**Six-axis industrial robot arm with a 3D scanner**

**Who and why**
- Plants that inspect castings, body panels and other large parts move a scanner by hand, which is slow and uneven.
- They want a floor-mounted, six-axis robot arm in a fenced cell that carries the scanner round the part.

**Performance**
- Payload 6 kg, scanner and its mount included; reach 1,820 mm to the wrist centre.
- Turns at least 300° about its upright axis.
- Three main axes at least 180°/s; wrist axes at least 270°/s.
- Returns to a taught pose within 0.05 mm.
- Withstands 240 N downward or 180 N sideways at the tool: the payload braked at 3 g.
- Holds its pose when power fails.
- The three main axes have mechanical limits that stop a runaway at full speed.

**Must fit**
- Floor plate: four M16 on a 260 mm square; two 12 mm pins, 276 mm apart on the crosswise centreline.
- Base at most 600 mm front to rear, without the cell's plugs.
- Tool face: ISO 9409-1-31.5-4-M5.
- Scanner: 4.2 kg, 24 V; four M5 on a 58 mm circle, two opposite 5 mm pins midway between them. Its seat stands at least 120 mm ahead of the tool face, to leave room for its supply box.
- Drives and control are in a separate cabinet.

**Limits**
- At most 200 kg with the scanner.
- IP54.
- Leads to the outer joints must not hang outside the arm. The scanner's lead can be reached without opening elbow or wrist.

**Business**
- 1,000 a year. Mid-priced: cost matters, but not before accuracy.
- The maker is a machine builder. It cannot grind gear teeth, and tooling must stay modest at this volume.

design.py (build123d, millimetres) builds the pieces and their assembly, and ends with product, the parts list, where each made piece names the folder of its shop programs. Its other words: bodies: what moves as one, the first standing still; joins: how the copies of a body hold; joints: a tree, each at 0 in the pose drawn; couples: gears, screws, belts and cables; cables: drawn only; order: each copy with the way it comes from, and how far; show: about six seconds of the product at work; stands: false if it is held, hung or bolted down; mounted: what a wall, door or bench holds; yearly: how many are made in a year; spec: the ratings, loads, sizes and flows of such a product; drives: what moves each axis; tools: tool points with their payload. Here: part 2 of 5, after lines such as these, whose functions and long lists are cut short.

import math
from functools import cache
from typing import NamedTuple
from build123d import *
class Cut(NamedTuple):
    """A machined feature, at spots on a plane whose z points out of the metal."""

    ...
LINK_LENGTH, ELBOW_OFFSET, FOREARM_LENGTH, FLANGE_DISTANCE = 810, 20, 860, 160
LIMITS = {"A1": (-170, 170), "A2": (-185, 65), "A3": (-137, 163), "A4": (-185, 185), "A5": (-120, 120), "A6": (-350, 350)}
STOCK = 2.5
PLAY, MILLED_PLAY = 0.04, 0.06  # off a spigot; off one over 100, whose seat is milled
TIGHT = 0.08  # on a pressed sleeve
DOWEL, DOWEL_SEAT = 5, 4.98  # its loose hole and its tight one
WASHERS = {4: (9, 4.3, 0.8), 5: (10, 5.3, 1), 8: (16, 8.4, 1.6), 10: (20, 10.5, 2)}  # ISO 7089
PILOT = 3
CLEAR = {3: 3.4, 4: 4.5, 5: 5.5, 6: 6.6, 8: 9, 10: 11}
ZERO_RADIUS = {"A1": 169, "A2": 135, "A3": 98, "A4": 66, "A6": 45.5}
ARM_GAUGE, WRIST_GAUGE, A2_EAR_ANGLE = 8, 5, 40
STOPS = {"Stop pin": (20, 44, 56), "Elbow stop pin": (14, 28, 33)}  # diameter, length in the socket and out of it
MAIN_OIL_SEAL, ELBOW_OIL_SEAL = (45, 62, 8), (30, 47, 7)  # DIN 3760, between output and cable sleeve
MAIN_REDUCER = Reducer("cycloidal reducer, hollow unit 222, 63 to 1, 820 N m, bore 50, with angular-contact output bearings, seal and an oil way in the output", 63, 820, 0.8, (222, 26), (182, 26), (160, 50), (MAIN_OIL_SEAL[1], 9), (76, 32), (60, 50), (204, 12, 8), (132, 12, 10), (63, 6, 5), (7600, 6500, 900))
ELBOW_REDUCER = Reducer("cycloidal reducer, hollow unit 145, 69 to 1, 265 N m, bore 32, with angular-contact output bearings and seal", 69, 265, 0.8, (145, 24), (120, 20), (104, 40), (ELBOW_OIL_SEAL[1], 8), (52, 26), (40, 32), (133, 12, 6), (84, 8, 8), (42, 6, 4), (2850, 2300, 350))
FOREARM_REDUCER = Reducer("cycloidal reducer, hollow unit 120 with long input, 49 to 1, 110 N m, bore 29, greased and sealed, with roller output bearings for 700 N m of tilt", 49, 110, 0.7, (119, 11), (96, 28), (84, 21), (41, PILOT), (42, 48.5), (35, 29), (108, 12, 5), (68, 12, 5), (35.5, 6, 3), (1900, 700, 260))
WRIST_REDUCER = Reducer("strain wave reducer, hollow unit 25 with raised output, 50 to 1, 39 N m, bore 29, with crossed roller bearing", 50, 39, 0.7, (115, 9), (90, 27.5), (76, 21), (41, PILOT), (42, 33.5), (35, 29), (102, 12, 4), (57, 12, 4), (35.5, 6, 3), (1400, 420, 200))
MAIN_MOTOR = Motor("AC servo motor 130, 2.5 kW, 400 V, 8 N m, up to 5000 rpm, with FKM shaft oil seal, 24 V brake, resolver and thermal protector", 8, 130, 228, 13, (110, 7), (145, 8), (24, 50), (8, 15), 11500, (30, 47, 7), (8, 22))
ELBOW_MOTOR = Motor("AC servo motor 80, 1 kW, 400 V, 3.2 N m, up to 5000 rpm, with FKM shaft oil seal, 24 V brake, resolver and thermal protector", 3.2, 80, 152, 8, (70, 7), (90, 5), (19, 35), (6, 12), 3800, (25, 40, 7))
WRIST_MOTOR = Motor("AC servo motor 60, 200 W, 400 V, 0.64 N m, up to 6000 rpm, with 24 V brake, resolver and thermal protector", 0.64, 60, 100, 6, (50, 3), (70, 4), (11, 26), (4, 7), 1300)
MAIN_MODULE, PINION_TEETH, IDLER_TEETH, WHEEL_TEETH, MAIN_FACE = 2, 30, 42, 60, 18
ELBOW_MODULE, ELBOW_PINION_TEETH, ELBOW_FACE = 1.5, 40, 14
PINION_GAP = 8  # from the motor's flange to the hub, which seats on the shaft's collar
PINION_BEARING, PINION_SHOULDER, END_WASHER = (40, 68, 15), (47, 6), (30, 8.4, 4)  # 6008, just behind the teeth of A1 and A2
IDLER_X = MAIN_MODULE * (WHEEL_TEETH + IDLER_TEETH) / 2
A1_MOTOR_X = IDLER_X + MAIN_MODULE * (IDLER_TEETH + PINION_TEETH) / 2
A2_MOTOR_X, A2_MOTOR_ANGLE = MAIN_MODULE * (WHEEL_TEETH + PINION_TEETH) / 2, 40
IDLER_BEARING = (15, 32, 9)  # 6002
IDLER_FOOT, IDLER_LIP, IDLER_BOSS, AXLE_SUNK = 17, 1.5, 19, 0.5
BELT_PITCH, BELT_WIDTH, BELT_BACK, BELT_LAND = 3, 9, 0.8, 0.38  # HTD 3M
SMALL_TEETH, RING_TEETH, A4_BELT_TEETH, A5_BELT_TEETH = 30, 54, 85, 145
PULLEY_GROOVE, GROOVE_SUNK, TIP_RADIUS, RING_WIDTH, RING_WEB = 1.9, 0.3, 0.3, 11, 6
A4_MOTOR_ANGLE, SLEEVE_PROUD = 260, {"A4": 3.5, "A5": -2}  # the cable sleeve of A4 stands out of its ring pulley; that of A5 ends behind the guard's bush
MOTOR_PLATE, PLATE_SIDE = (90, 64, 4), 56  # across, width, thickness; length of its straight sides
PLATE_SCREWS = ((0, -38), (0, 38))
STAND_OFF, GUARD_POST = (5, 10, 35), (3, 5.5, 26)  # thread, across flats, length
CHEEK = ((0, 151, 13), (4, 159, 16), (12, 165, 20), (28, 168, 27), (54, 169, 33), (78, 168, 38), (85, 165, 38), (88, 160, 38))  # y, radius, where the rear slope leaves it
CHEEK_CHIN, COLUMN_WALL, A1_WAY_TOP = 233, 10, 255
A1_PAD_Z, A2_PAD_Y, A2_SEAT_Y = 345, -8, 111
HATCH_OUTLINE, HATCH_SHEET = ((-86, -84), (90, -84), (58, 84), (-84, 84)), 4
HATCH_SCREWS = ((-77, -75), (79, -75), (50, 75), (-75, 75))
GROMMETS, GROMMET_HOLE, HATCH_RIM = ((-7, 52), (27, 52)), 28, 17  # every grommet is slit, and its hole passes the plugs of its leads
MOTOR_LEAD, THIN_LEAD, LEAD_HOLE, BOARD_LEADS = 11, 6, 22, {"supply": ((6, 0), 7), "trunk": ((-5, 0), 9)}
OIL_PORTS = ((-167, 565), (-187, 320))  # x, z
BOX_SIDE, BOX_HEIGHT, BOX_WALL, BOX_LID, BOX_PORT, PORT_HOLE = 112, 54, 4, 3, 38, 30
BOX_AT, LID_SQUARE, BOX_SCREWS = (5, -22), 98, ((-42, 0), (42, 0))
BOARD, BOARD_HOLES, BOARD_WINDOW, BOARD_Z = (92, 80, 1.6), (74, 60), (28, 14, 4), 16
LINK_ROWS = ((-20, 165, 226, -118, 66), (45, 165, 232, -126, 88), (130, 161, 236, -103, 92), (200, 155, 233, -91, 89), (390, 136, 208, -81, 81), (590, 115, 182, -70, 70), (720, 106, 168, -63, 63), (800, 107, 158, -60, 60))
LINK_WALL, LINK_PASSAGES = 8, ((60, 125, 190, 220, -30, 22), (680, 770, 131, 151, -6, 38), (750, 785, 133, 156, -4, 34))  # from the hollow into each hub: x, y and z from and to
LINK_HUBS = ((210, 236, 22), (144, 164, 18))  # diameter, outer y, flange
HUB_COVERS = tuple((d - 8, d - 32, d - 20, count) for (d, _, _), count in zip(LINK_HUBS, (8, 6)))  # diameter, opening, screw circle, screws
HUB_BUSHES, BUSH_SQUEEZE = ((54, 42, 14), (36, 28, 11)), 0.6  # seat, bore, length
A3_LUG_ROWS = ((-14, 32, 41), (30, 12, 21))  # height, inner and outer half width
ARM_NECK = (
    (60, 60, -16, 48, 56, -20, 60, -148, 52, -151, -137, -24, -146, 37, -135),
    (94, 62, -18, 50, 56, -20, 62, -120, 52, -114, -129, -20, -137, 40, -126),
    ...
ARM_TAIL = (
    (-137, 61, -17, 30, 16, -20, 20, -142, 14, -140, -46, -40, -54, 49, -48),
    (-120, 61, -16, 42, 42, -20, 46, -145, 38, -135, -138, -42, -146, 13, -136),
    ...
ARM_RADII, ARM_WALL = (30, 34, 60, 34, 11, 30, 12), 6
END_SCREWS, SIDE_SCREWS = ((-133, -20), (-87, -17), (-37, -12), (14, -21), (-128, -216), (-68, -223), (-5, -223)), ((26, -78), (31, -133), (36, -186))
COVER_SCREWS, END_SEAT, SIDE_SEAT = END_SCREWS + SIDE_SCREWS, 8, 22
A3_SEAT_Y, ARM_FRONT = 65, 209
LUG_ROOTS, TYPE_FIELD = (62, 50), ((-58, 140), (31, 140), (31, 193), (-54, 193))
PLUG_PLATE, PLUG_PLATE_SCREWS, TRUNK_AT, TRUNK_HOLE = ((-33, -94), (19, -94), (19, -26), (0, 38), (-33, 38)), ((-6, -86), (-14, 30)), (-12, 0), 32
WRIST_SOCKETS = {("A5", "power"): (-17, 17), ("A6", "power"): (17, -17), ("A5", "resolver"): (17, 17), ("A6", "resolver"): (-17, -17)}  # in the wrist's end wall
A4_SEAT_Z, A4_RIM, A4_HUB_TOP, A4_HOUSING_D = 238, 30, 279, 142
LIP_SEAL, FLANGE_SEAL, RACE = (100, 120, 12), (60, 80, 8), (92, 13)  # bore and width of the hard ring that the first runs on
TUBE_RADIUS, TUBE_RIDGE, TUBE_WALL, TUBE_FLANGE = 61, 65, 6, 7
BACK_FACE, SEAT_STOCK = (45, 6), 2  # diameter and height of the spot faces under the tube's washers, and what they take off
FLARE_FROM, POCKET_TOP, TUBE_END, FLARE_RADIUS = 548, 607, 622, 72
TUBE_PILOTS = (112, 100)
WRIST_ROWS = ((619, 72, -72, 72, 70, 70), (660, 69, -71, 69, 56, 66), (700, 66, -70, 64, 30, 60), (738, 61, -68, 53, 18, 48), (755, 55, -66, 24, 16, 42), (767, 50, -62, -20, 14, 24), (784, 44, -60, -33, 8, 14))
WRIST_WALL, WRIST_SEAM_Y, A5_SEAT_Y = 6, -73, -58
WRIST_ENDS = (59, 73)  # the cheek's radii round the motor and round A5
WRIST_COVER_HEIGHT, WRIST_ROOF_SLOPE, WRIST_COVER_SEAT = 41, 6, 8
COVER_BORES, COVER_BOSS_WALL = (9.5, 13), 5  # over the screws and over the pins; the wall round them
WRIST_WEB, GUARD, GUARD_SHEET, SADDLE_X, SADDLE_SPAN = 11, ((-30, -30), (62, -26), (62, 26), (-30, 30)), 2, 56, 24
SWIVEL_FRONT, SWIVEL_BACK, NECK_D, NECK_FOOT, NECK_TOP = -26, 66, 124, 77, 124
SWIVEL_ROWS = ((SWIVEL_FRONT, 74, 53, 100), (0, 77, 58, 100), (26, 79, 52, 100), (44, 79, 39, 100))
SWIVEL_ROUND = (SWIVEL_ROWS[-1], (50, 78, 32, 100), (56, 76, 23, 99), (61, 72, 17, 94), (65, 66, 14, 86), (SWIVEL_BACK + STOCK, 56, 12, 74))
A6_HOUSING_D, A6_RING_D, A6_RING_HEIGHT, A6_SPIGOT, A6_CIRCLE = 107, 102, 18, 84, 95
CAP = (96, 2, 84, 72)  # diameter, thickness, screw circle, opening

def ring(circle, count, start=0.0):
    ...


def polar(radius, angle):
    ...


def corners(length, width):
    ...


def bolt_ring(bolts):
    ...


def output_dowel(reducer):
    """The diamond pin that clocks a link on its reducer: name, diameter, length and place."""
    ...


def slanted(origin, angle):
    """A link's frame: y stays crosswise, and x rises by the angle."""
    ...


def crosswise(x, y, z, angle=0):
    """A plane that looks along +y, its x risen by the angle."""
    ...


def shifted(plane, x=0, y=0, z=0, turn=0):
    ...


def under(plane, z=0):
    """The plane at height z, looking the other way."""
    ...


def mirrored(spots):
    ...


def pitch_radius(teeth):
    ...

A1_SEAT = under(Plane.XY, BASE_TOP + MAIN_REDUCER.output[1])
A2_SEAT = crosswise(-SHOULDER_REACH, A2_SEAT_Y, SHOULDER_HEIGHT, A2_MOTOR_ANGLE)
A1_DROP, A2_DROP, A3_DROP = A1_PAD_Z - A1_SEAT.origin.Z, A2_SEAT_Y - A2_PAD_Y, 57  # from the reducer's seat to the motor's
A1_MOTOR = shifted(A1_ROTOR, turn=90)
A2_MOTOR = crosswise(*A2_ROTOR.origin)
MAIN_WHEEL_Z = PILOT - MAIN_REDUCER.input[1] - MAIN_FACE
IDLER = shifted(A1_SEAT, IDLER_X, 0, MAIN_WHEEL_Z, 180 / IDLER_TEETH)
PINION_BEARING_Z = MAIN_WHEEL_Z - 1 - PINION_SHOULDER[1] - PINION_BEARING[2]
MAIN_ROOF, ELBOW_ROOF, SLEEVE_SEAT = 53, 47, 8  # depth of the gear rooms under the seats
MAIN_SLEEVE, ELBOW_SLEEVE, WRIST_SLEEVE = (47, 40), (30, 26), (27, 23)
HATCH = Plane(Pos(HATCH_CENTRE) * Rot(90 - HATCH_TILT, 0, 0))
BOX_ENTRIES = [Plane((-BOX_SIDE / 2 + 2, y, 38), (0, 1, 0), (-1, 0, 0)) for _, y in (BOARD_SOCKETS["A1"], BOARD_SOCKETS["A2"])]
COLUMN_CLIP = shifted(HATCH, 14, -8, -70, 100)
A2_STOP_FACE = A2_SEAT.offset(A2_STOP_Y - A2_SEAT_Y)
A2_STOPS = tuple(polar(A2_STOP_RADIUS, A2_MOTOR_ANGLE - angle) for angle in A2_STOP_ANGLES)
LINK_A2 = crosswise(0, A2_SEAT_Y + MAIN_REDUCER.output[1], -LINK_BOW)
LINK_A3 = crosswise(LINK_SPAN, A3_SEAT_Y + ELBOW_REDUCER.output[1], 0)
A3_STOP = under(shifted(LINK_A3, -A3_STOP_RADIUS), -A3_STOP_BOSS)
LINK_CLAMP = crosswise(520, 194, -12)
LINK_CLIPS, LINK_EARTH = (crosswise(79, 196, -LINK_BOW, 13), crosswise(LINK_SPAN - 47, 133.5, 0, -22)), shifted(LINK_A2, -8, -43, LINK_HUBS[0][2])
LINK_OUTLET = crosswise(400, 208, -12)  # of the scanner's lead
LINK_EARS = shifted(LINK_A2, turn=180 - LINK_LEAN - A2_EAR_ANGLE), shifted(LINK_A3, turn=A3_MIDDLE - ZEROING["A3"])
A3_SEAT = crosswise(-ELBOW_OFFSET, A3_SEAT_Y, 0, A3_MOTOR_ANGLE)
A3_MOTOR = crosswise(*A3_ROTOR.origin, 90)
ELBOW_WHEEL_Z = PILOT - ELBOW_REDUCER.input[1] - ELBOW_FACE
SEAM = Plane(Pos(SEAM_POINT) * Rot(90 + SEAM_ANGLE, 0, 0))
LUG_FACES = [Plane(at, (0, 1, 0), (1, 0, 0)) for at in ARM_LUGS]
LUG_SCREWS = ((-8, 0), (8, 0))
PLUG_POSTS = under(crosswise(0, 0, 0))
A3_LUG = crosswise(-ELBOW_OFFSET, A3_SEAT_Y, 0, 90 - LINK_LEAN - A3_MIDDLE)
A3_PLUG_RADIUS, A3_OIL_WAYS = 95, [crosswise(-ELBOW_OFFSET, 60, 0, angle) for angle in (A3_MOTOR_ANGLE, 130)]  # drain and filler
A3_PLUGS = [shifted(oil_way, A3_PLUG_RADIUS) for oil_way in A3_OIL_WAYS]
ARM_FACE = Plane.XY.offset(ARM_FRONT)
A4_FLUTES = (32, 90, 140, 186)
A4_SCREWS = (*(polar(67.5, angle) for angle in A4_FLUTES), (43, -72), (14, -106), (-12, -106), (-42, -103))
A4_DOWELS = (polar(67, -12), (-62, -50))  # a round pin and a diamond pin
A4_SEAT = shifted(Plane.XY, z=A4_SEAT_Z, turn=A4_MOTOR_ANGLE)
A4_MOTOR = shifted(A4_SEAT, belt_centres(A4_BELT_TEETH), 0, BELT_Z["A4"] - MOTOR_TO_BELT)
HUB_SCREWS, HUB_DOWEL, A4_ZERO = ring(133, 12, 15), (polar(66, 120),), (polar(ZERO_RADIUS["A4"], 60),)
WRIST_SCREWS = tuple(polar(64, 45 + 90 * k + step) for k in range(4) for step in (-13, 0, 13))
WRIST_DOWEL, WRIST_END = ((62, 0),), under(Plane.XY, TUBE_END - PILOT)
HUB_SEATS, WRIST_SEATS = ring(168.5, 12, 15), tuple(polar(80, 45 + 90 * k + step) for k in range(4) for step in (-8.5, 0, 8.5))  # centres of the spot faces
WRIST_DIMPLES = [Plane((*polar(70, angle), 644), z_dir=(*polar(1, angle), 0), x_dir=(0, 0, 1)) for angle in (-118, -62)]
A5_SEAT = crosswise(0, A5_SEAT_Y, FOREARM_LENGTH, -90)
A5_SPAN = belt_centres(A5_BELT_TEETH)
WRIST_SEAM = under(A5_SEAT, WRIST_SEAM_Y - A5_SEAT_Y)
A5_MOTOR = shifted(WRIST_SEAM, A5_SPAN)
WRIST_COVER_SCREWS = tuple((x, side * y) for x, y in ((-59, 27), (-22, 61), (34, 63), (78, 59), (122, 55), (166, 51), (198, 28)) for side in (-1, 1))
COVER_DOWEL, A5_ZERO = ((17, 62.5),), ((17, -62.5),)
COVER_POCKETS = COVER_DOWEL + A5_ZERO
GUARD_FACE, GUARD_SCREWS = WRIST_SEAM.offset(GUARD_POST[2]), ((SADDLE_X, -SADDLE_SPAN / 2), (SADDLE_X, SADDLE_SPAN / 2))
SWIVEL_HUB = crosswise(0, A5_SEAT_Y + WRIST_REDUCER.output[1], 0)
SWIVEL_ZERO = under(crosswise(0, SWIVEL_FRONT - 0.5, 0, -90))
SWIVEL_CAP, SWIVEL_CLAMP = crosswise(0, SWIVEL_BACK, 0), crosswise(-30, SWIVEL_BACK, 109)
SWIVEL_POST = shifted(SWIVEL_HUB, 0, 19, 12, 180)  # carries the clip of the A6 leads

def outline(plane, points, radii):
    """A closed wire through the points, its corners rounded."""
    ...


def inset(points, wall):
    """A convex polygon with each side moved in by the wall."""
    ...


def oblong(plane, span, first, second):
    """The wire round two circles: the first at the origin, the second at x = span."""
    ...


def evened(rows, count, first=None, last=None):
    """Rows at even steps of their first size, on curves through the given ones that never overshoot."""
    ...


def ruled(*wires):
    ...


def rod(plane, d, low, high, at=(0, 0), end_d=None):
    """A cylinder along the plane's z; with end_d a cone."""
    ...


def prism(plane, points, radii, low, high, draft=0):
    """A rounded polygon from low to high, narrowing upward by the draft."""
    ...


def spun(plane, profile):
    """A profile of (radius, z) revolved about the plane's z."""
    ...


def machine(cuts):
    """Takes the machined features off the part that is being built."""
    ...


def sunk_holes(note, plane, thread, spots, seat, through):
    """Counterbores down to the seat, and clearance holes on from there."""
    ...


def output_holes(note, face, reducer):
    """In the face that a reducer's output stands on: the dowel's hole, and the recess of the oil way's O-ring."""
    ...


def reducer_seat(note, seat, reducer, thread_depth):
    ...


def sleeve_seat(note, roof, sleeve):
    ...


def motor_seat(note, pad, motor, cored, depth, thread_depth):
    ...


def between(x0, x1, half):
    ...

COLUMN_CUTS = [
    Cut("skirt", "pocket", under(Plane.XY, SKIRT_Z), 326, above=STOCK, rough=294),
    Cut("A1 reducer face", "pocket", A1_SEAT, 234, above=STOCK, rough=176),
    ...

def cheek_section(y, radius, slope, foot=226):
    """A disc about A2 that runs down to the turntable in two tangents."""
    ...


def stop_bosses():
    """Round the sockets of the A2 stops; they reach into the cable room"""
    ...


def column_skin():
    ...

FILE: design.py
@cache
def column_rooms():
    """The A1 gear room, the A2 gear room, the cable room and the hollow under the turntable"""
    cored = MAIN_REDUCER.body[0] - 2 * STOCK
    gear_room = ((0, 6), (cored / 2, 6), (cored / 2, -50), (cored / 2 - 4, -MAIN_ROOF - 1), (31, -MAIN_ROOF - 1), (29, STOCK - MAIN_ROOF), (18, STOCK - MAIN_ROOF), (18, -70), (0, -70))
    ports = [A2_SEAT.to_local_coords(Vector(x, A2_SEAT_Y, z)) for x, z in OIL_PORTS]
    ways = [(shifted(A2_SEAT, turn=math.degrees(math.atan2(p.Y, p.X))), p.length) for p in ports]
    neck, width = PINION_BEARING[1] / 2 - STOCK, PINION_BEARING[2]
    pinion_room = lambda drop, floor: ((0, -drop - 6), (36, -drop - 6), (36, PINION_BEARING_Z - 4), (neck, PINION_BEARING_Z + 1), (neck, PINION_BEARING_Z + width + 0.5), (35, PINION_BEARING_Z + width + 0.5), (35, floor), (0, floor))
    with BuildPart() as lower:
        add(spun(A1_SEAT, gear_room))
        extrude(Face(oblong(shifted(A1_SEAT, IDLER_X, 0, -49), A1_MOTOR_X - IDLER_X, 48, 34)), 24, dir=A1_SEAT.z_dir)
        add(prism(A1_SEAT, between(50, IDLER_X + 6, 47), 4, -49, -25))  # the idler's way in
        add(spun(shifted(A1_SEAT, A1_MOTOR_X), pinion_room(A1_DROP, -27)))
        add(rod(A1_SEAT, 24, -82, -40, (126, 26)))  # up to the filler
        add(rod(IDLER, IDLER_BOSS, -3, IDLER_LIP + 2), mode=Mode.SUBTRACT)
    with BuildPart() as upper:
        add(spun(A2_SEAT, gear_room))
        add(spun(shifted(A2_SEAT, A2_MOTOR_X), pinion_room(A2_DROP, -26)))
        add([prism(way, between(70, reach + 10, 10), 9, -52, -34) for way, reach in ways])
    with BuildPart() as cable:
        add(ruled(*(cheek_section(y, radius - COLUMN_WALL, slope, 256) for y, radius, slope in ((COLUMN_WALL, 160, 18), *CHEEK[3:6]))))
        add(prism(HATCH, inset(HATCH_OUTLINE, HATCH_RIM), 14, -56, 6))
        add(rod(Plane.XY, 48, A1_WAY_TOP, 300))
        add(prism(Plane.XY, ((10, 8), (86, -58), (108, -54), (108, 54), (10, 54)), 12, 257, 326))
        add(prism(under(A1_MOTOR), corners(162, 162), 18, -10, 60, -8), mode=Mode.SUBTRACT)
        add(rod(A2_SEAT, 204, -MAIN_ROOF - COLUMN_WALL, 0), mode=Mode.SUBTRACT)
        add(rod(A2_MOTOR, 88, 0, 100), mode=Mode.SUBTRACT)
        add(rod(IDLER, 26, -28, -15, end_d=30), mode=Mode.SUBTRACT)  # keeps the axle's seat blind
        add(prism(A2_MOTOR, corners(128, 128), 14, 0, 25), mode=Mode.SUBTRACT)
        add([rod(COLUMN_CLIP, 24, -48, STOCK, end_d=16), *stop_bosses()], mode=Mode.SUBTRACT)
        add(prism(Plane(A2_STOP_FACE.from_local_coords(A2_STOPS[0]), (2, 0, 1), (0, 1, 0)), between(-24, 70, 20), 19, -90, 0), mode=Mode.SUBTRACT)  # ties the upper stop's boss to the rim and the far wall
        for way, reach in ways:
            add(prism(way, between(70, 175, 18), 9, -60, 0), mode=Mode.SUBTRACT)
            add(prism(way, between(reach - 15, 175, 15), 14, -110, 0), mode=Mode.SUBTRACT)
    with BuildPart() as hollow:
        for start in (32, 187):
            revolve(Face(outline(Plane(Rot(0, 0, start) * Rot(90, 0, 0)), ((120, 186), (147, 186), (145, 234), (122, 238)), 6)), Axis.Z, 141)
    return lower.part, upper.part, cable.part, hollow.part


def make_column():
    with BuildPart() as column:
        add(column_skin())
        for room in column_rooms():
            add(room, mode=Mode.SUBTRACT)
        machine(COLUMN_CUTS)
    return column.part


COLUMN_PLATE_CUTS = [Cut("converter box screws", "tap", shifted(Plane.XY, *BOX_AT, HATCH_SHEET), 4, 6, BOX_SCREWS)]


def make_column_plate():
    with BuildPart() as plate:
        with BuildSketch() as blank:
            Polygon(*HATCH_OUTLINE, align=None)
            fillet(blank.vertices(), 7)
            with Locations(*HATCH_SCREWS):
                Circle(CLEAR[5] / 2, mode=Mode.SUBTRACT)
            with Locations(*GROMMETS):
                Circle(GROMMET_HOLE / 2, mode=Mode.SUBTRACT)
            with Locations(BOX_AT):
                Circle(PORT_HOLE / 2, mode=Mode.SUBTRACT)
        extrude(amount=HATCH_SHEET)
        machine(COLUMN_PLATE_CUTS)
    return plate.part


CONVERTER_BOX_CUTS = [
    Cut("back", "face", under(Plane.XY), (BOX_SIDE + 4, BOX_SIDE + 4), above=STOCK),
    Cut("mounting screws", "drill", under(Plane.XY), CLEAR[4], 8, BOX_SCREWS),
    Cut("cable port", "pocket", under(Plane.XY), BOX_PORT, 8),
    Cut("rim", "face", Plane.XY.offset(BOX_HEIGHT), (BOX_SIDE + 4, BOX_SIDE + 4), above=STOCK),
    Cut("board posts", "sink", Plane.XY.offset(BOARD_Z), 10, 0, corners(*BOARD_HOLES), 1.5),
    Cut("seats of the mounting screws", "sink", Plane.XY.offset(5), 10, 0, BOX_SCREWS, 1.5),
    Cut("lid screws", "tap", Plane.XY.offset(BOX_HEIGHT), 4, 11, corners(LID_SQUARE, LID_SQUARE)),
    Cut("board screws", "tap", Plane.XY.offset(BOARD_Z), 4, 8, corners(*BOARD_HOLES)),
    *(Cut("grommet seat", "sink", entry, LEAD_HOLE + 6, above=2.5) for entry in BOX_ENTRIES),
    *(Cut("lead entry", "pocket", entry, LEAD_HOLE, 7) for entry in BOX_ENTRIES),
]


def converter_box_skin():
    return prism(Plane.XY, corners(BOX_SIDE - 2, BOX_SIDE - 2), 7, -STOCK, BOX_HEIGHT + STOCK, -1.2)


@cache
def converter_box_room():
    with BuildPart() as room:
        wide, narrow = BOX_SIDE / 2 - BOX_WALL - 0.5, LID_SQUARE / 2 - 6
        cross = [[Vector(x - less, y - less).rotate(Axis.Z, turn) for turn in (0, 90, 180, 270) for x, y in ((wide, narrow), (narrow, narrow), (narrow, wide))] for less in (4, 1.6, 0)]
        add(ruled(*(outline(Plane.XY.offset(z), points, 3.5) for z, points in zip((6.5, 9, BOX_HEIGHT + 6), cross))))
        add([rod(Plane.XY, 11, 4, BOARD_Z + 1.5, spot, 8) for spot in corners(*BOARD_HOLES)], mode=Mode.SUBTRACT)
    return room.part


def make_converter_box():
    with BuildPart() as box:
        add(converter_box_skin())
        add(converter_box_room(), mode=Mode.SUBTRACT)
        machine(CONVERTER_BOX_CUTS)
    return box.part


def make_converter_lid():
    with BuildPart() as lid:
        with BuildSketch():
            RectangleRounded(BOX_SIDE, BOX_SIDE, 7)
            with Locations(*corners(LID_SQUARE, LID_SQUARE)):
                Circle(CLEAR[4] / 2, mode=Mode.SUBTRACT)
        extrude(amount=BOX_LID)
    return lid.part


def make_converter_board():
    with BuildPart() as board:
        with BuildSketch():
            Rectangle(*BOARD[:2])
            RectangleRounded(*BOARD_WINDOW, mode=Mode.SUBTRACT)  # the leads come up through it to sockets on top
            with Locations(*corners(*BOARD_HOLES)):
                Circle(2.15, mode=Mode.SUBTRACT)
        extrude(amount=BOARD[2])
    return board.part


# Link arm: a hollow, ridged beam between two cupped hubs, which covers close; the harness runs inside

def link_hub_cuts(note, face, reducer, row):
    (d, outer, flange), thread = LINK_HUBS[row], reducer.output_bolts[2]
    rim = face.offset(outer - face.origin.Y)
    return [
        Cut(f"{note} rim", "pocket", under(face, -PILOT), reducer.output[0] + 24, above=STOCK, rough=reducer.shaft[1]),
        Cut(f"{note} output pilot", "seat", under(face, -PILOT), reducer.output[0], PILOT, rough=reducer.shaft[1]),
        Cut(f"{note} cable bush", "seat", under(face), HUB_BUSHES[row][0], flange + 1, rough=reducer.shaft[1]),
        Cut(f"{note} output screws", "drill", under(face), CLEAR[thread], flange + 3, bolt_ring(reducer.output_bolts)),
        *output_holes(note, under(face), reducer),
        Cut(f"{note} washer seats", "sink", face.offset(flange), WASHERS[thread][0] + 1, 0, bolt_ring(reducer.output_bolts), 1.5),
        Cut(f"{note} cover face", "pocket", rim, d + 2, above=3, rough=d - 34),
        Cut(f"{note} cover screws", "tap", rim, 4, 8, ring(*HUB_COVERS[row][2:])),
    ]


LINK_CUTS = [
    *link_hub_cuts("A2", LINK_A2, MAIN_REDUCER, 0),
    *link_hub_cuts("A3", LINK_A3, ELBOW_REDUCER, 1),
    Cut("A3 stop boss", "pocket", A3_STOP, 44, above=STOCK),
    Cut("A3 stop", "seat", A3_STOP, *STOPS["Elbow stop pin"][:2]),
    Cut("A2 zeroing bore", "ream", under(LINK_EARS[0], -44), ARM_GAUGE, 64, ((ZERO_RADIUS["A2"], 0),)),
    Cut("A3 zeroing bore", "ream", under(LINK_EARS[1]), ARM_GAUGE, 24, ((ZERO_RADIUS["A3"], 0),)),
    Cut("lead outlet boss", "pocket", LINK_OUTLET, 40, above=STOCK),
    Cut("lead outlet", "pocket", LINK_OUTLET, LEAD_HOLE, 18),
    Cut("conduit clamp boss", "pocket", LINK_CLAMP, 36, above=STOCK),
    Cut("conduit clamp screw", "tap", LINK_CLAMP, 6, 13),
    *(Cut("trunk clip seat", "sink", clip, 15, above=1.5) for clip in LINK_CLIPS),
    Cut("earth point", "pocket", LINK_EARTH, 30, spots=((8, 0),), above=1.5),
    *(Cut("clip or earth screw", "tap", place, 5, 10) for place in (*LINK_CLIPS, LINK_EARTH)),
]


def link_section(row, wall=0):
    x, inner, outer, rear, front = row
    points = ((inner, 0), (inner + 8, rear), (outer - 14, rear + 9), (outer, 0), (outer - 14, front - 9), (inner + 8, front))
    return outline(Plane.YZ.offset(x), inset(points, wall), (20, 7, 14 - wall, 40, 14 - wall, 7))


@cache
def link_skin():
    with BuildPart() as skin:
        add(Solid.make_loft([link_section(row) for row in evened(LINK_ROWS, 18)]))
        for face, reducer, (d, outer, flange) in zip((LINK_A2, LINK_A3), (MAIN_REDUCER, ELBOW_REDUCER), LINK_HUBS):
            r, rim, top = d / 2, reducer.output[0] / 2 + 8, outer - face.origin.Y
            add(spun(shifted(face, turn=180 * (face is LINK_A2)), ((0, -PILOT - STOCK), (rim, -PILOT - STOCK), (rim + 2, -1), (r - 3, 0), (r, 3), (r - 1, top - 4), (r - 3, top + STOCK), (0, top + STOCK))))
        # the waisted lug that meets the A2 buffers
        waisted = lambda y, x0, x1, half, waist: outline(crosswise(0, y, 0), ((x0, -half + 6), (x1, -half), (x1 - waist, 0), (x1, half), (x0, half - 6), (x0 + waist / 2, 0)), (4, 3, 12, 3, 4, 12))
        lug = ruled(waisted(115, 166, 190, 25, 5), waisted(166, 158, 224, 41, 14))
        add(lug.fillet(2.5, lug.faces().sort_by(Axis.Y)[0].edges()))
        fillet(skin.edges(Select.NEW), 5)
        add(rod(under(crosswise(128, 166, 50)), 22, -4, 12, end_d=15))
        fillet(skin.edges(Select.NEW), 4)
        add(rod(A3_STOP, 46, -19, STOCK, end_d=40))
        for ear, axis, root, low, high in zip(LINK_EARS, ("A2", "A3"), (90, 56), (4, 4), (18, 22)):  # with the zeroing bores
            extrude(Face(oblong(shifted(ear, root, 0, low), ZERO_RADIUS[axis] - root, 24, 12)), high - low, dir=ear.z_dir)
        add(rod(LINK_EARS[0], 18, -44, 6, (ZERO_RADIUS["A2"], 0), 23))
        add(rod(LINK_OUTLET, 40, -12, STOCK, end_d=34))
        add(rod(LINK_CLAMP, 36, -12, STOCK, end_d=30))
    return skin.part


@cache
def link_room():
    """The hollow with its two passages, and the cups of the hubs"""
    with BuildPart() as room:
        add(Solid.make_loft([link_section(row, LINK_WALL) for row in evened(LINK_ROWS, 14, 106, 696)]))
        for x0, x1, y0, y1, z0, z1 in LINK_PASSAGES:
            add(prism(Plane.YZ, ((y0, z0), (y1, z0), (y1, z1), (y0, z1)), 8, x0, x1))
        add(rod(LINK_CLAMP, 22, -20, 0), mode=Mode.SUBTRACT)
        for face, reducer, (d, outer, flange) in zip((LINK_A2, LINK_A3), (MAIN_REDUCER, ELBOW_REDUCER), LINK_HUBS):
            bore, top = reducer.shaft[1] / 2, outer - face.origin.Y + 6
            add(spun(shifted(face, turn=90), ((0, -9), (bore, -9), (bore, flange - 4), (bore + 5, flange + 1.5), (d / 2 - 20, flange + 1.5), (d / 2 - 17, flange + 4), (d / 2 - 16.5, top), (0, top))))
        add([rod(clip, 16, -14, 1.5, end_d=13) for clip in LINK_CLIPS], mode=Mode.SUBTRACT)
    return room.part


def make_link_arm():
    with BuildPart() as link:
        add(link_skin())
        add(link_room(), mode=Mode.SUBTRACT)
        machine(LINK_CUTS)
    return link.part


def round_cover(d, screws):
    with BuildPart() as cover:
        with BuildSketch():
            Circle(d / 2)
            with Locations(*screws):
                Circle(CLEAR[4] / 2, mode=Mode.SUBTRACT)
        extrude(amount=CAP[1])
    return cover.part


def make_a2_cover():
    return round_cover(HUB_COVERS[0][0], ring(*HUB_COVERS[0][2:]))


def make_a3_cover():
    return round_cover(HUB_COVERS[1][0], ring(*HUB_COVERS[1][2:]))

# Arm housing and its faceted cover: one body, parted on a slanted seam

ARM_HOUSING_CUTS = [
    Cut("A3 reducer face", "pocket", A3_SEAT, 156, above=STOCK, rough=114),
    *reducer_seat("A3", A3_SEAT, ELBOW_REDUCER, 13.5),
    *sleeve_seat("A3", A3_SEAT.offset(-ELBOW_ROOF), ELBOW_SLEEVE),
    Cut("seam", "face", SEAM, (220, 260), spots=((-45, -117),), above=STOCK),
    Cut("cover screws", "tap", SEAM, 5, 10, COVER_SCREWS),
    Cut("A3 motor pad", "pocket", under(A3_MOTOR), 112, above=STOCK, rough=66),
    *motor_seat("A3", under(A3_MOTOR), ELBOW_MOTOR, 66, 12, 11.5),
    *(Cut("oil plug seat", "sink", plug, 26, above=5) for plug in A3_PLUGS),
    *(Cut("oil plug", "tap", plug, 14, 20.5) for plug in A3_PLUGS),
    Cut("A3 zeroing bore", "ream", A3_LUG.offset(30), ARM_GAUGE, 10, ((ZERO_RADIUS["A3"], 0),)),
    Cut("plug plate bosses", "sink", PLUG_POSTS, 20, 0, PLUG_PLATE_SCREWS, STOCK),
    Cut("plug plate stand-offs", "tap", PLUG_POSTS, 5, 10, PLUG_PLATE_SCREWS),
    Cut("front face", "face", ARM_FACE, (170, 210), spots=((0, -16),), above=3),
    Cut("A4 housing screws", "tap", ARM_FACE, 5, 10, A4_SCREWS),
    Cut("A4 housing dowels", "ream", ARM_FACE, DOWEL_SEAT, 7, A4_DOWELS),
    *(Cut("lug face", "step", lug, (38, 28), above=STOCK) for lug in LUG_FACES),
    *(Cut("lug screws", "tap", lug, 5, 11, LUG_SCREWS) for lug in LUG_FACES),
]
ARM_COVER_CUTS = [
    Cut("seam", "face", under(Plane.XY), (220, 260), spots=((-45, 117),), above=STOCK),
    Cut("screw holes", "drill", under(Plane.XY), CLEAR[5], SIDE_SEAT + 1, mirrored(COVER_SCREWS)),
    Cut("counterbores", "sink", Plane.XY.offset(END_SEAT), 12, 0, END_SCREWS, 42),
    Cut("flutes", "sink", Plane.XY.offset(SIDE_SEAT), 12, 0, SIDE_SCREWS, 60),
]


def arm_corners(row):
    return tuple(zip(row[1::2], row[2::2]))


def arm_section(row, wall=0, z=None):
    return outline(Plane.XY.offset(row[0] if z is None else z), inset(arm_corners(row), wall), [r - wall for r in ARM_RADII])


@cache
def arm_body(wall=0):
    """The elbow as one solid; with a wall, the room inside it."""
    lifts = (wall, wall, wall / 2, -wall, -wall)
    with BuildPart() as body:
        add(ruled(*(arm_section(row, wall, row[0] + lift) for row, lift in zip(ARM_TAIL, lifts))))
        add(Solid.make_loft([arm_section(row, wall, row[0] - wall) for row in evened(ARM_NECK, 9, last=ARM_FRONT - 9 if wall else None)]))
    return body.part


@cache
def arm_housing_skin():
    with BuildPart() as skin:
        add(arm_body())
        split(bisect_by=SEAM.offset(STOCK), keep=Keep.BOTTOM)
        add(prism(Plane.XZ, TYPE_FIELD, 3, 95, 140) - Pos(0, 0.8, 0) * arm_body(), mode=Mode.SUBTRACT)  # shallow field for the type plate
        add(rod(A3_SEAT, 153, -34, STOCK, end_d=150))
        add(ruled(*(oblong(crosswise(-ELBOW_OFFSET, y, 0, 78), 132, 79 - less, 56 - less) for y, less in ((14, 16), (42, 2), (56, 0), (61, 2), (63.5, 6)))))  # rib from the A3 hub to the neck
        for lug, root in zip(LUG_FACES, LUG_ROOTS):
            foot = root - lug.origin.X
            add(ruled(*(outline(lug.offset(z), corners(30 + grow, 19 + grow), 4 + grow / 2) for z, grow in ((foot - 12, 22), (foot, 16), (foot + 5, 9), (foot + 11, 4), (foot + 20, 1), (STOCK, 0)))))
        add([rod(plug, 28, -9, STOCK, end_d=23) for plug in A3_PLUGS])
        add(ruled(*(outline(A3_LUG.offset(z), ((79, -inner), (110, -outer), (110, outer), (79, inner)), 4) for z, inner, outer in A3_LUG_ROWS)))  # meets the A3 buffer with its foot
    return skin.part


@cache
def arm_housing_rooms():
    """The motor room and the A3 gear room"""
    cored = ELBOW_REDUCER.body[0] / 2 - STOCK
    with BuildPart() as motors:
        add(arm_body(ARM_WALL))
        split(bisect_by=SEAM.offset(6), keep=Keep.BOTTOM)
        add([spun(shifted(SEAM, *spot), ((0, -24), (6, -22), (11, -15), (11, 9), (0, 9))) for spot in COVER_SCREWS], mode=Mode.SUBTRACT)
        add(rod(A3_SEAT, 130, 1 - A3_DROP, 0, end_d=156), mode=Mode.SUBTRACT)
        add(spun(A3_MOTOR, ((0, -STOCK), (54, -STOCK), (54, 15), (42, 22), (42, 55), (0, 55))), mode=Mode.SUBTRACT)
        add([rod(PLUG_POSTS, 22, -63, STOCK, spot, 16) for spot in PLUG_PLATE_SCREWS], mode=Mode.SUBTRACT)
        add(prism(A3_OIL_WAYS[1], between(40, A3_PLUG_RADIUS + 15, 14), 13, -37, 6), mode=Mode.SUBTRACT)
        add(rod(ARM_FACE, 112, -20, 6))
        add(prism(shifted(A4_MOTOR, z=ARM_FRONT - A4_MOTOR.origin.Z), between(-50, 34, 47), 22, -20, 6))
    with BuildPart() as gears:
        add(spun(A3_SEAT, ((0, 6), (cored, 6), (cored, -45), (cored - 3, -ELBOW_ROOF - 1), (23, -ELBOW_ROOF - 1), (21, STOCK - ELBOW_ROOF), (10.5, STOCK - ELBOW_ROOF), (10.5, -62), (0, -62))))
        add(spun(A3_MOTOR, ((0, -6), (33, -6), (33, 10), (35.5, 10), (35.5, A3_DROP - 20), (0, A3_DROP - 20))))
        add(prism(A3_OIL_WAYS[1], between(40, A3_PLUG_RADIUS + 9, 8), 7, -31, -17))  # out to the filler
        add(rod(under(A3_MOTOR), 12, -17, 0, polar(ELBOW_MOTOR.bolts[0] / 2, -45)), mode=Mode.SUBTRACT)  # keeps the inner motor screw's hole blind
    return motors.part, gears.part


def make_arm_housing():
    with BuildPart() as housing:
        add(arm_housing_skin())
        for room in arm_housing_rooms():
            add(room, mode=Mode.SUBTRACT)
        machine(ARM_HOUSING_CUTS)
    return housing.part


@cache
def arm_cover_skin():
    with BuildPart() as skin:
        add(SEAM.to_local_coords(arm_body()))
        split(bisect_by=Plane.XY.offset(-STOCK))
    return skin.part


@cache
def arm_cover_room():
    with BuildPart() as room:
        add(SEAM.to_local_coords(arm_body(ARM_WALL)))
        split(bisect_by=Plane.XY.offset(-6))
        add([rod(Plane.XY, 22, -9, 130, spot) for spot in COVER_SCREWS], mode=Mode.SUBTRACT)
    return room.solids().sort_by(SortBy.VOLUME)[-1]


def make_arm_cover():
    with BuildPart() as cover:
        add(arm_cover_skin())
        add(arm_cover_room(), mode=Mode.SUBTRACT)
        machine(ARM_COVER_CUTS)
    return cover.part


# A4 housing: from the elbow's outline to a round nose

def sealed_seat(note, seat, reducer):
    """The bore of a lip seal, with a reducer's seat at its bottom."""
    return [
        Cut(f"{note} rim", "pocket", seat.offset(A4_RIM), 146, above=STOCK, rough=LIP_SEAL[1] - 2 * STOCK),
        Cut(f"{note} seal bore", "seat", seat.offset(A4_RIM), LIP_SEAL[1], A4_RIM, rough=reducer.body[0] - 2 * STOCK),
        *reducer_seat(note, seat, reducer, 2 * reducer.case_bolts[2] + 1),
    ]


def sealed_seat_core(seat, reducer, depth):
    wide, narrow = LIP_SEAL[1] / 2 - STOCK, reducer.body[0] / 2 - STOCK
    return spun(seat, ((0, -depth), (narrow, -depth), (narrow, STOCK), (wide, STOCK), (wide, A4_RIM + 6), (0, A4_RIM + 6)))


A4_PLATE_FACE = under(A4_MOTOR, MOTOR_PLATE[2] + STAND_OFF[2])
A4_HOUSING_CUTS = [
    Cut("joint face", "face", under(ARM_FACE), (170, 210), spots=((0, 16),), above=STOCK),
    Cut("screw holes", "drill", under(ARM_FACE), CLEAR[5], 13, mirrored(A4_SCREWS)),
    Cut("dowels", "ream", under(ARM_FACE), DOWEL, 7, mirrored(A4_DOWELS)),
    Cut("motor plate stand-offs", "tap", A4_PLATE_FACE, 5, 11, PLATE_SCREWS),
    *sealed_seat("A4", A4_SEAT, FOREARM_REDUCER),
    Cut("A4 zeroing bore", "ream", Plane.XY.offset(A4_SEAT_Z + A4_RIM), WRIST_GAUGE, 8, A4_ZERO),
    Cut("counterbores", "sink", ARM_FACE.offset(12), 9.5, 0, A4_SCREWS, 47),
]


@cache
def a4_housing_skin():
    row, radius = ARM_NECK[-1], A4_HOUSING_D / 2
    points = [Vector(*p) for p in arm_corners(row)]
    normals = [(b - a).normalized().cross(Vector(0, 0, 1)) for a, b in zip(points, points[1:] + points[:1])]
    nose = [(a + b) * radius / (1 + a.dot(b)) for a, b in zip(normals[-1:] + normals, normals)]
    shoulder = [Vector(*p) for p in inset(arm_corners(row), 0.6)]
    blend = lambda z, f: outline(Plane.XY.offset(z), [a + (b - a) * f for a, b in zip(shoulder, nose)], [r + (radius - 2 - r) * f for r in ARM_RADII])
    with BuildPart() as skin:
        add(ruled(arm_section(row, z=ARM_FRONT - STOCK), blend(225, 0)))
        add(Solid.make_loft([blend(*step) for step in evened(((225, 0), (236, 0.5), (252, 0.85), (A4_SEAT_Z + A4_RIM + STOCK, 1)), 7)]))
        add(prism(shifted(ARM_FACE, 0, -6), between(62, 80, 8), 5, -STOCK, 29, 2))  # nose on the ridge
        add([prism(shifted(ARM_FACE, turn=angle), ((66, -3), (100, -22), (100, 22), (66, 3)), 3, 13.5, 64, -1) for angle in A4_FLUTES], mode=Mode.SUBTRACT)
    return skin.part


def make_a4_housing():
    with BuildPart() as housing:
        add(a4_housing_skin())
        add(sealed_seat_core(A4_SEAT, FOREARM_REDUCER, 35), mode=Mode.SUBTRACT)
        machine(A4_HOUSING_CUTS)
    return housing.part


# Forearm tube: ridged on both sides, and flared round four screw pockets

TUBE_CUTS = [
    Cut("lower face", "pocket", under(Plane.XY, A4_HUB_TOP), 150, above=STOCK, rough=104),
    Cut("lower pilot", "seat", under(Plane.XY, A4_HUB_TOP), TUBE_PILOTS[0], PILOT + 1, rough=104),
    Cut("hub screws", "drill", under(Plane.XY, A4_HUB_TOP), CLEAR[4], TUBE_FLANGE + 1, HUB_SCREWS),
    Cut("hub dowel and A4 zeroing bore", "ream", under(Plane.XY, A4_HUB_TOP), DOWEL, TUBE_FLANGE + SEAT_STOCK + 1, mirrored(HUB_DOWEL + A4_ZERO)),
    Cut("washer seats", "back", under(Plane.XY, A4_HUB_TOP + TUBE_FLANGE), *BACK_FACE, HUB_SEATS, TUBE_FLANGE),
    Cut("upper face", "pocket", Plane.XY.offset(TUBE_END), 150, above=STOCK, rough=92),
    Cut("upper pilot", "seat", Plane.XY.offset(TUBE_END), TUBE_PILOTS[1], PILOT + 1, rough=92),
    Cut("wrist screws", "drill", Plane.XY.offset(TUBE_END), CLEAR[5], TUBE_END - POCKET_TOP + 1, WRIST_SCREWS),
    Cut("dowel", "ream", Plane.XY.offset(TUBE_END), DOWEL_SEAT, 7, WRIST_DOWEL),
    Cut("washer seats in the pockets", "back", Plane.XY.offset(POCKET_TOP), *BACK_FACE, WRIST_SEATS, TUBE_END - POCKET_TOP),
]


def tube_section(z, radius, ridge):
    angle = math.degrees(math.asin(radius / ridge))
    right, left = ([Vector(*polar(radius, turn + a), z) for a in (-angle, 0, angle)] for turn in (0, 180))
    far, near = Vector(0, ridge, z), Vector(0, -ridge, z)
    return Wire([Edge.make_three_point_arc(*right), Edge.make_line(right[2], far), Edge.make_line(far, left[0]), Edge.make_three_point_arc(*left), Edge.make_line(left[2], near), Edge.make_line(near, right[0])])


@cache
def tube_skin():
    flare = ((FLARE_FROM, TUBE_RADIUS, TUBE_RIDGE), (565, 63, 66.5), (600, 70, 72), (TUBE_END + STOCK, FLARE_RADIUS, FLARE_RADIUS + 0.5))
    with BuildPart() as skin:
        extrude(Face(tube_section(A4_HUB_TOP, TUBE_RADIUS, TUBE_RIDGE)), FLARE_FROM - A4_HUB_TOP, dir=(0, 0, 1))
        add(Solid.make_loft([tube_section(*row) for row in evened(flare, 7)]))
        add(rod(Plane.XY, A4_HOUSING_D, A4_HUB_TOP - STOCK, A4_HUB_TOP + TUBE_FLANGE + SEAT_STOCK))
        add(prism(Plane((55, 0, 310), (0, 1, 0), (1, 0, 0)), corners(22, 20), 4, 0, 11, 15))
        fillet(skin.edges(Select.NEW), 2)
        for turn in (45, 135, 225, 315):
            pocket = lambda z, floor, half: outline(shifted(Plane.XY, z=z, turn=turn), ((floor, -half), (85, -half - 22), (85, half + 22), (floor, half)), 4)
            add(ruled(pocket(FLARE_FROM + 4, 62, 15), pocket(590, 56, 22), pocket(POCKET_TOP - SEAT_STOCK, 56, 23)), mode=Mode.SUBTRACT)
    return skin.part


def tube_room():
    bore = TUBE_RADIUS - TUBE_WALL
    return spun(Plane.XY, ((0, A4_HUB_TOP - 6), (52, A4_HUB_TOP - 6), (52, 290), (bore, 300), (bore, 540), (49, 585), (46, 610), (46, TUBE_END + 6), (0, TUBE_END + 6)))


def make_forearm_tube():
    with BuildPart() as tube:
        add(tube_skin())
        add(tube_room(), mode=Mode.SUBTRACT)
        machine(TUBE_CUTS)
    return tube.part


# Wrist body with its one cheek, the belt cover, and the swivel housing

WRIST_BODY_CUTS = [
    Cut("cover face", "face", WRIST_SEAM, (296, 152), spots=((70, 0),), above=STOCK),
    Cut("cover screws", "tap", WRIST_SEAM, 4, 10, WRIST_COVER_SCREWS),
    Cut("cover dowel", "ream", WRIST_SEAM, DOWEL_SEAT, 7, COVER_DOWEL),
    Cut("A5 zeroing bore", "ream", WRIST_SEAM, WRIST_GAUGE, A5_SEAT_Y + A4_RIM - WRIST_SEAM_Y + 1, A5_ZERO),
    Cut("guard posts", "tap", WRIST_SEAM, GUARD_POST[0], 8, GUARD_SCREWS),
    Cut("motor plate screws", "tap", A5_MOTOR, 5, 10, PLATE_SCREWS),
    *sealed_seat("A5", A5_SEAT, WRIST_REDUCER),
    Cut("spigot end", "pocket", WRIST_END, 112, above=STOCK),
    Cut("sockets", "tap", WRIST_END, 16, WRIST_WEB + 3, mirrored(WRIST_SOCKETS.values())),
    Cut("spigot and joint face", "spigot", WRIST_END, TUBE_PILOTS[1] - PLAY, PILOT, rough=150),
    Cut("tube screws", "tap", under(Plane.XY, TUBE_END), 5, 11, WRIST_SCREWS),
    Cut("dowel", "ream", under(Plane.XY, TUBE_END), DOWEL, 7, WRIST_DOWEL),
]
WRIST_COVER_CUTS = [
    Cut("joint face", "face", under(Plane.XY), (296, 152), spots=((70, 0),), above=STOCK),
    Cut("screw holes", "drill", under(Plane.XY), CLEAR[4], WRIST_COVER_SEAT + 1, WRIST_COVER_SCREWS),
    Cut("dowel", "ream", under(Plane.XY), DOWEL, WRIST_COVER_SEAT + 1, mirrored(COVER_DOWEL)),
    Cut("way for the zeroing pin", "drill", under(Plane.XY), CLEAR[WRIST_GAUGE], WRIST_COVER_SEAT + 1, mirrored(A5_ZERO)),
    Cut("counterbores", "sink", Plane.XY.offset(WRIST_COVER_SEAT), COVER_BORES[0], 0, WRIST_COVER_SCREWS, 26),
    Cut("pockets over both", "sink", Plane.XY.offset(WRIST_COVER_SEAT), COVER_BORES[1], 0, COVER_POCKETS, 28),
]
SWIVEL_CUTS = [
    Cut("cap face", "face", SWIVEL_CAP, (130, 170), above=STOCK),
    Cut("opening", "pocket", SWIVEL_CAP, CAP[3], 14, rough=66),
    Cut("seats of the A5 output screws", "sink", SWIVEL_HUB.offset(10), 9.5, 0, bolt_ring(WRIST_REDUCER.output_bolts), 3),
    Cut("seat of the clip's post", "sink", SWIVEL_POST, 7, above=1.5),
    Cut("clip's post", "tap", SWIVEL_POST, GUARD_POST[0], 8),
    Cut("cap screws", "tap", SWIVEL_CAP, 4, 8, ring(CAP[2], 6)),
    Cut("conduit clamp boss", "pocket", SWIVEL_CLAMP, 36, above=STOCK),
    Cut("conduit clamp screw", "tap", SWIVEL_CLAMP, 6, 13),
    Cut("hub end", "pocket", under(SWIVEL_HUB, -PILOT), 112, above=STOCK, rough=22),
    Cut("seat of the seal race", "spigot", under(SWIVEL_HUB, -PILOT), RACE[0] + TIGHT, RACE[1] + 0.5, rough=142),
    Cut("A5 zeroing bore", "ream", SWIVEL_ZERO, WRIST_GAUGE, 7, A5_ZERO),
    Cut("A5 output pilot", "seat", under(SWIVEL_HUB, -PILOT), WRIST_REDUCER.output[0], PILOT, rough=22),
    Cut("sleeve seat", "seat", under(SWIVEL_HUB), WRIST_SLEEVE[0], 14, rough=22),
    Cut("A5 output screws", "drill", under(SWIVEL_HUB), CLEAR[4], 11, bolt_ring(WRIST_REDUCER.output_bolts)),
    *output_holes("A5", under(SWIVEL_HUB), WRIST_REDUCER),
    Cut("neck face", "pocket", Plane.XY.offset(NECK_TOP), 140, above=STOCK, rough=A6_SPIGOT - 2 * STOCK),
    Cut("A6 housing bore", "seat", Plane.XY.offset(NECK_TOP), A6_SPIGOT, 24, rough=A6_SPIGOT - 2 * STOCK),
    Cut("A6 housing screws", "tap", Plane.XY.offset(NECK_TOP), 4, 11, ring(A6_CIRCLE, 12)),
]


def wrist_section(row, wall=0):
    z, half, near, far, near_radius, far_radius = row
    return outline(Plane.XY.offset(z), inset(((-half, near), (half, near), (half, far), (-half, far)), wall), [r - wall for r in (near_radius, near_radius, far_radius, far_radius)])


def wrist_outline(plane, less=0):
    return oblong(plane, A5_SPAN, WRIST_ENDS[1] - less, WRIST_ENDS[0] - less)


@cache
def wrist_body_skin():
    with BuildPart() as skin:
        add(Solid.make_loft([wrist_section(row) for row in evened(WRIST_ROWS, 18)]))
        add(ruled(*(wrist_outline(WRIST_SEAM.offset(z), less) for z, less in ((-43, 4), (-39, 1), (STOCK, 0)))))
        add(rod(A5_SEAT, 140, 20, A4_RIM + STOCK))
        add(rod(Plane.XY, TUBE_PILOTS[1] + 2 * STOCK, TUBE_END - PILOT - STOCK, TUBE_END))
        add([prism(dimple, corners(13, 13), 3, 0, 6, -15) for dimple in WRIST_DIMPLES], mode=Mode.SUBTRACT)
        for limit in LIMITS["A5"]:  # the waist that the swivel's neck swings into
            add(rod(Plane(slanted((0, 0, FOREARM_LENGTH), limit) * Rot(0, 0, 90)), NECK_D + 5, NECK_FOOT - 2, FLANGE_DISTANCE), mode=Mode.SUBTRACT)
    return skin.part


@cache
def wrist_body_rooms():
    """The motor room with its window and cable way, and the A5 bore"""
    with BuildPart() as room:
        add(Solid.make_loft([wrist_section(row, WRIST_WALL) for row in evened(WRIST_ROWS, 10, 640, 743)]))
        add(prism(WRIST_SEAM, between(60, 240, 80), 4, -15, 10), mode=Mode.SUBTRACT)
        add([prism(dimple, corners(22, 22), 4, -6, 2) for dimple in WRIST_DIMPLES], mode=Mode.SUBTRACT)
        add(rod(Plane.XY, 84, TUBE_END - PILOT + WRIST_WEB, 650))
        add(prism(A5_MOTOR, corners(WRIST_MOTOR.side + 8, WRIST_MOTOR.side + 3), 6, -45, 6))
        add(prism(WRIST_SEAM, between(72, A5_SPAN + 44, 16), 8, -35, 6))
    return room.part, sealed_seat_core(A5_SEAT, WRIST_REDUCER, 21)


def make_wrist_body():
    with BuildPart() as body:
        add(wrist_body_skin())
        for room in wrist_body_rooms():
            add(room, mode=Mode.SUBTRACT)
        machine(WRIST_BODY_CUTS)
    return body.part


def roofed(steps, ridge):
    """The cheek's outline, drawn in by steps (z, less), under a shallow gable."""
    with BuildPart() as body:
        add(ruled(*(wrist_outline(Plane.XY.offset(z), less) for z, less in steps)))
        for side in (-1, 1):
            split(bisect_by=Plane(Pos(0, 0, ridge) * Rot(side * WRIST_ROOF_SLOPE, 0, 0)), keep=Keep.BOTTOM)
    return body.part


@cache
def wrist_cover_skin():
    with BuildPart() as skin:
        add(roofed(((-STOCK, 0), (9, 0.5), (WRIST_COVER_HEIGHT + 1, 20.5)), WRIST_COVER_HEIGHT))
        fillet(skin.edges().filter_by(lambda edge: edge.bounding_box().min.Z > 20 and edge.bounding_box().size.Y > 1), 6)
    return skin.part


@cache
def wrist_cover_room():
    with BuildPart() as room:
        add(roofed(((-STOCK - 1, 11.5), (6, 12.5), (10, 15), (14, 19), (26, 21.5), (WRIST_COVER_HEIGHT, 36)), WRIST_COVER_HEIGHT - 5))
        for bore, spots in zip(COVER_BORES, (WRIST_COVER_SCREWS, COVER_POCKETS)):  # bosses, drawn in at the foot to clear the motor plate
            r = bore / 2 + COVER_BOSS_WALL
            add([spun(shifted(Plane.XY, *spot), ((0, -6), (r - 3, -6), (r - 2.7, 2.5), (r, 7), (r + 1, 38), (0, 38))) for spot in spots], mode=Mode.SUBTRACT)
    return room.part


def make_wrist_cover():
    with BuildPart() as cover:
        add(wrist_cover_skin())
        add(wrist_cover_room(), mode=Mode.SUBTRACT)
        machine(WRIST_COVER_CUTS)
    return cover.part


def swivel_section(y, radius, half, top):
    """A disc about A5 that runs up to the neck in two tangents."""
    x, z = polar(radius, math.degrees(math.atan2(top, half) - math.acos(radius / math.hypot(half, top))))
    points = [(-x, y, z), (-half, y, top), (half, y, top), (x, y, z)]
    return Wire([Edge.make_three_point_arc(points[-1], (0, y, -radius), points[0]), *(Edge.make_line(a, b) for a, b in zip(points, points[1:]))])


@cache
def swivel_skin():
    axis = crosswise(0, 0, 0, -90)
    with BuildPart() as skin:
        add(Solid.make_loft([swivel_section(*row) for row in evened(SWIVEL_ROWS, 6)]))
        add(ruled(*(swivel_section(*row) for row in SWIVEL_ROUND)))
        add(spun(shifted(Plane.XY, turn=-90), ((0, 0), (54, 0), (57, 58), (NECK_D / 2, 80), (NECK_D / 2, NECK_TOP + STOCK), (0, NECK_TOP + STOCK))))
        add(prism(axis, between(-NECK_FOOT, 90, 90), 4, -70, SWIVEL_FRONT), mode=Mode.SUBTRACT)  # clears the cheek
        add(rod(SWIVEL_HUB, RACE[0] + 2 * STOCK, -PILOT - STOCK, 14))
        add(prism(Plane((52, 0, 112), (0, 1, 0), (1, 0, 0)), corners(26, 20), 4, 0, 12, 10))
        add(spun(Plane((40, 34, 80), (0, 1, 0), (1, 0, 0)), ((0, 0), (11, 0), (8.5, 19), (7, 23), (4, 25), (0, 25))))
        add(rod(SWIVEL_CLAMP, 28, -28, STOCK, end_d=24))
        for turn in (-115, -65):  # notches under the neck
            add(prism(shifted(Plane.XY, turn=turn), between(57, 70, 6), 3, 70, 90), mode=Mode.SUBTRACT)
    return skin.part


@cache
def swivel_room():
    with BuildPart() as room:
        add(spun(crosswise(0, 0, 0, -90), ((0, -46), (11, -46), (11, -24), (36, -24), (40, -20), (62, -20), (68, -14), (71, 42), (60, SWIVEL_BACK - 12), (33, SWIVEL_BACK - 12), (33, SWIVEL_BACK + 6), (0, SWIVEL_BACK + 6))))
        add(spun(Plane.XY, ((0, 84), (40, 84), (45, 89), (45, 102), (A6_SPIGOT / 2 - STOCK, 105), (A6_SPIGOT / 2 - STOCK, NECK_TOP + 6), (0, NECK_TOP + 6))))
        add(prism(Plane.XY, ((-40, -21), (40, -21), (40, 34), (-40, 34)), (6, 6, 24, 24), 20, 92))
        add(rod(SWIVEL_ZERO, 14, -13, 0, A5_ZERO[0], 18), mode=Mode.SUBTRACT)
    return room.part


def make_swivel_housing():
    with BuildPart() as housing:
        add(swivel_skin())
        add(swivel_room(), mode=Mode.SUBTRACT)
        machine(SWIVEL_CUTS)
    return housing.part


def make_swivel_cap():
    return round_cover(CAP[0], ring(CAP[2], 6))


# Turned pieces: steps (diameter, z at its end) outside and in the bore, and what is drilled or milled after

class Turned(NamedTuple):
    outside: tuple
    inside: tuple
    cuts: tuple = ()
    teeth: tuple = ()  # module, count, from z, to z
    keyway: tuple = ()  # width, top from the axis, length
    nose: tuple = ()  # taper of the far end: across, long


def long_pinion(drop):
    """Its hub reaches from the motor's shaft to the wheel, runs in a bearing, and is drawn on by a screw in the shaft's end"""
    (bore, shaft), (journal, _, width), (shoulder, behind) = MAIN_MOTOR.shaft, PINION_BEARING, PINION_SHOULDER
    start = drop - PINION_GAP + MAIN_WHEEL_Z - 1
    end = start + MAIN_FACE + 2
    seat = max(shaft - PINION_GAP + 1, math.ceil(end / 2))
    outside = ((journal - 0.5, start - behind - width), (journal + 0.01, start - behind), (shoulder, start), (MAIN_MODULE * (PINION_TEETH + 2), end))
    return Turned(outside, ((bore, seat), (END_WASHER[0] + 2, end)), (), (MAIN_MODULE, PINION_TEETH, start, end), (MAIN_MOTOR.key[0], MAIN_MOTOR.key[1] + 0.2, seat))


def short_pinion():
    """It sits wholly on the A3 motor's shaft"""
    start = A3_DROP - PINION_GAP + ELBOW_WHEEL_Z - 1
    end, bore = start + ELBOW_FACE + 2, ELBOW_MOTOR.shaft[0]
    screw = Cut("set screw", "tap", Plane((bore / 2 + 9, 0, start / 2), (0, 0, 1), (1, 0, 0)), 5, 8)
    outside = ((bore + 18, start), (ELBOW_MODULE * (ELBOW_PINION_TEETH + 2), end))
    return Turned(outside, ((bore, end),), (screw,), (ELBOW_MODULE, ELBOW_PINION_TEETH, start, end), (ELBOW_MOTOR.key[0], ELBOW_MOTOR.key[1] + 0.2, end))


def wheel(reducer, module, face):
    """A wheel on a reducer's hollow input"""
    thread = reducer.input_bolts[2]
    holes = sunk_holes("input screws", under(Plane.XY), thread, bolt_ring(reducer.input_bolts), thread + 1, face - PILOT)
    return Turned(((module * (WHEEL_TEETH + 2), face),), ((reducer.shaft[1], face - PILOT), (reducer.input[0], face)), holes, (module, WHEEL_TEETH, 0, face))


def sleeve(size, length, seat, land, nose=()):
    """A liner that keeps the cables off a spinning input shaft, and the oil off the cables"""
    return Turned(((size[0] + TIGHT, seat), (land, length)), ((size[1], length),), nose=nose)


def stop_pin(d, socket, free):
    """Of one diameter, so that no notch lies where it bends"""
    length = socket + free
    return Turned(((d + 0.05, length),), ((0, length),), (Cut("puller thread", "tap", Plane.XY.offset(length), 6, 10),), nose=(1, 3))


A1_PINION, A2_PINION, A3_PINION = long_pinion(A1_DROP), long_pinion(A2_DROP), short_pinion()
MAIN_WHEEL, A3_WHEEL = wheel(MAIN_REDUCER, MAIN_MODULE, MAIN_FACE), wheel(ELBOW_REDUCER, ELBOW_MODULE, ELBOW_FACE)
IDLER_GEAR = Turned(((MAIN_MODULE * (IDLER_TEETH + 2), MAIN_FACE),), ((IDLER_BEARING[1] - 3, IDLER_LIP), (IDLER_BEARING[1] - 0.015, MAIN_FACE)), (), (MAIN_MODULE, IDLER_TEETH, 0, MAIN_FACE))
AXLE_FOOT = -MAIN_WHEEL_Z - MAIN_FACE - IDLER_LIP - AXLE_SUNK
IDLER_AXLE = Turned(  # the standing inner rings slide onto it (g6), and its shoulder holds them against the column's faced boss
    ((IDLER_FOOT + 0.035, AXLE_FOOT), (IDLER_BEARING[0] - 0.01, 61)),
    ((0, 61),),
    (Cut("puller thread", "tap", under(Plane.XY), 8, 14),),
    nose=(2, 4),
)

END_STOP, ELBOW_STOP = (stop_pin(*sizes) for sizes in STOPS.values())
SEAL_NOSES = {30: (1.4, 4), 45: (1.7, 4), 100: (2.5, 5)}  # DIN 3760 lead-ins
SEAL_RACE = Turned(((LIP_SEAL[0], RACE[1]),), (RACE,), nose=SEAL_NOSES[LIP_SEAL[0]])
MAIN_LINER = sleeve(MAIN_SLEEVE, MAIN_ROOF + SLEEVE_SEAT + MAIN_REDUCER.output[1] + 2, SLEEVE_SEAT + 2, MAIN_OIL_SEAL[0], SEAL_NOSES[MAIN_OIL_SEAL[0]])
ELBOW_LINER = sleeve(ELBOW_SLEEVE, ELBOW_ROOF + SLEEVE_SEAT + ELBOW_REDUCER.output[1] + 2, SLEEVE_SEAT + 2, ELBOW_OIL_SEAL[0], SEAL_NOSES[ELBOW_OIL_SEAL[0]])
FOREARM_LINER, WRIST_LINER = (sleeve(WRIST_SLEEVE, 13 + unit.output[1] + unit.input[1] + RING_WEB + SLEEVE_PROUD[axis], 13, WRIST_SLEEVE[0] - 0.4) for axis, unit in (("A4", FOREARM_REDUCER), ("A5", WRIST_REDUCER)))
HUB_Z = A4_SEAT_Z + FOREARM_REDUCER.output[1] - PILOT
HUB_FACE = A4_HUB_TOP - HUB_Z
HUB_TOP = shifted(Plane.XY, z=HUB_FACE, turn=-A4_MOTOR_ANGLE)
A4_HUB = Turned(  # solid from the output screws out to the flange
    ((RACE[0] + TIGHT, RACE[1]), (A4_HOUSING_D, HUB_FACE), (TUBE_PILOTS[0] - MILLED_PLAY, HUB_FACE + PILOT)),
    ((FOREARM_REDUCER.output[0], PILOT), (WRIST_SLEEVE[0], PILOT + 13), (44, HUB_FACE), (80, HUB_FACE + PILOT)),
    (
        Cut("output screws", "drill", Plane.XY.offset(HUB_FACE), CLEAR[5], HUB_FACE - PILOT + 1, bolt_ring(FOREARM_REDUCER.output_bolts)),
        Cut("output dowel", "ream", Plane.XY.offset(HUB_FACE), DOWEL_SEAT, HUB_FACE - PILOT + 1, output_dowel(FOREARM_REDUCER)[3]),
        Cut("tube screws", "tap", HUB_TOP, 4, 12, HUB_SCREWS),
        Cut("tube dowel", "ream", HUB_TOP, DOWEL_SEAT, 7, HUB_DOWEL),
        Cut("A4 zeroing bore", "ream", HUB_TOP, WRIST_GAUGE, 11, A4_ZERO),
    ),
)
RING_D, RING_BLANK = 2 * (pitch_radius(RING_TEETH) - BELT_LAND), 58
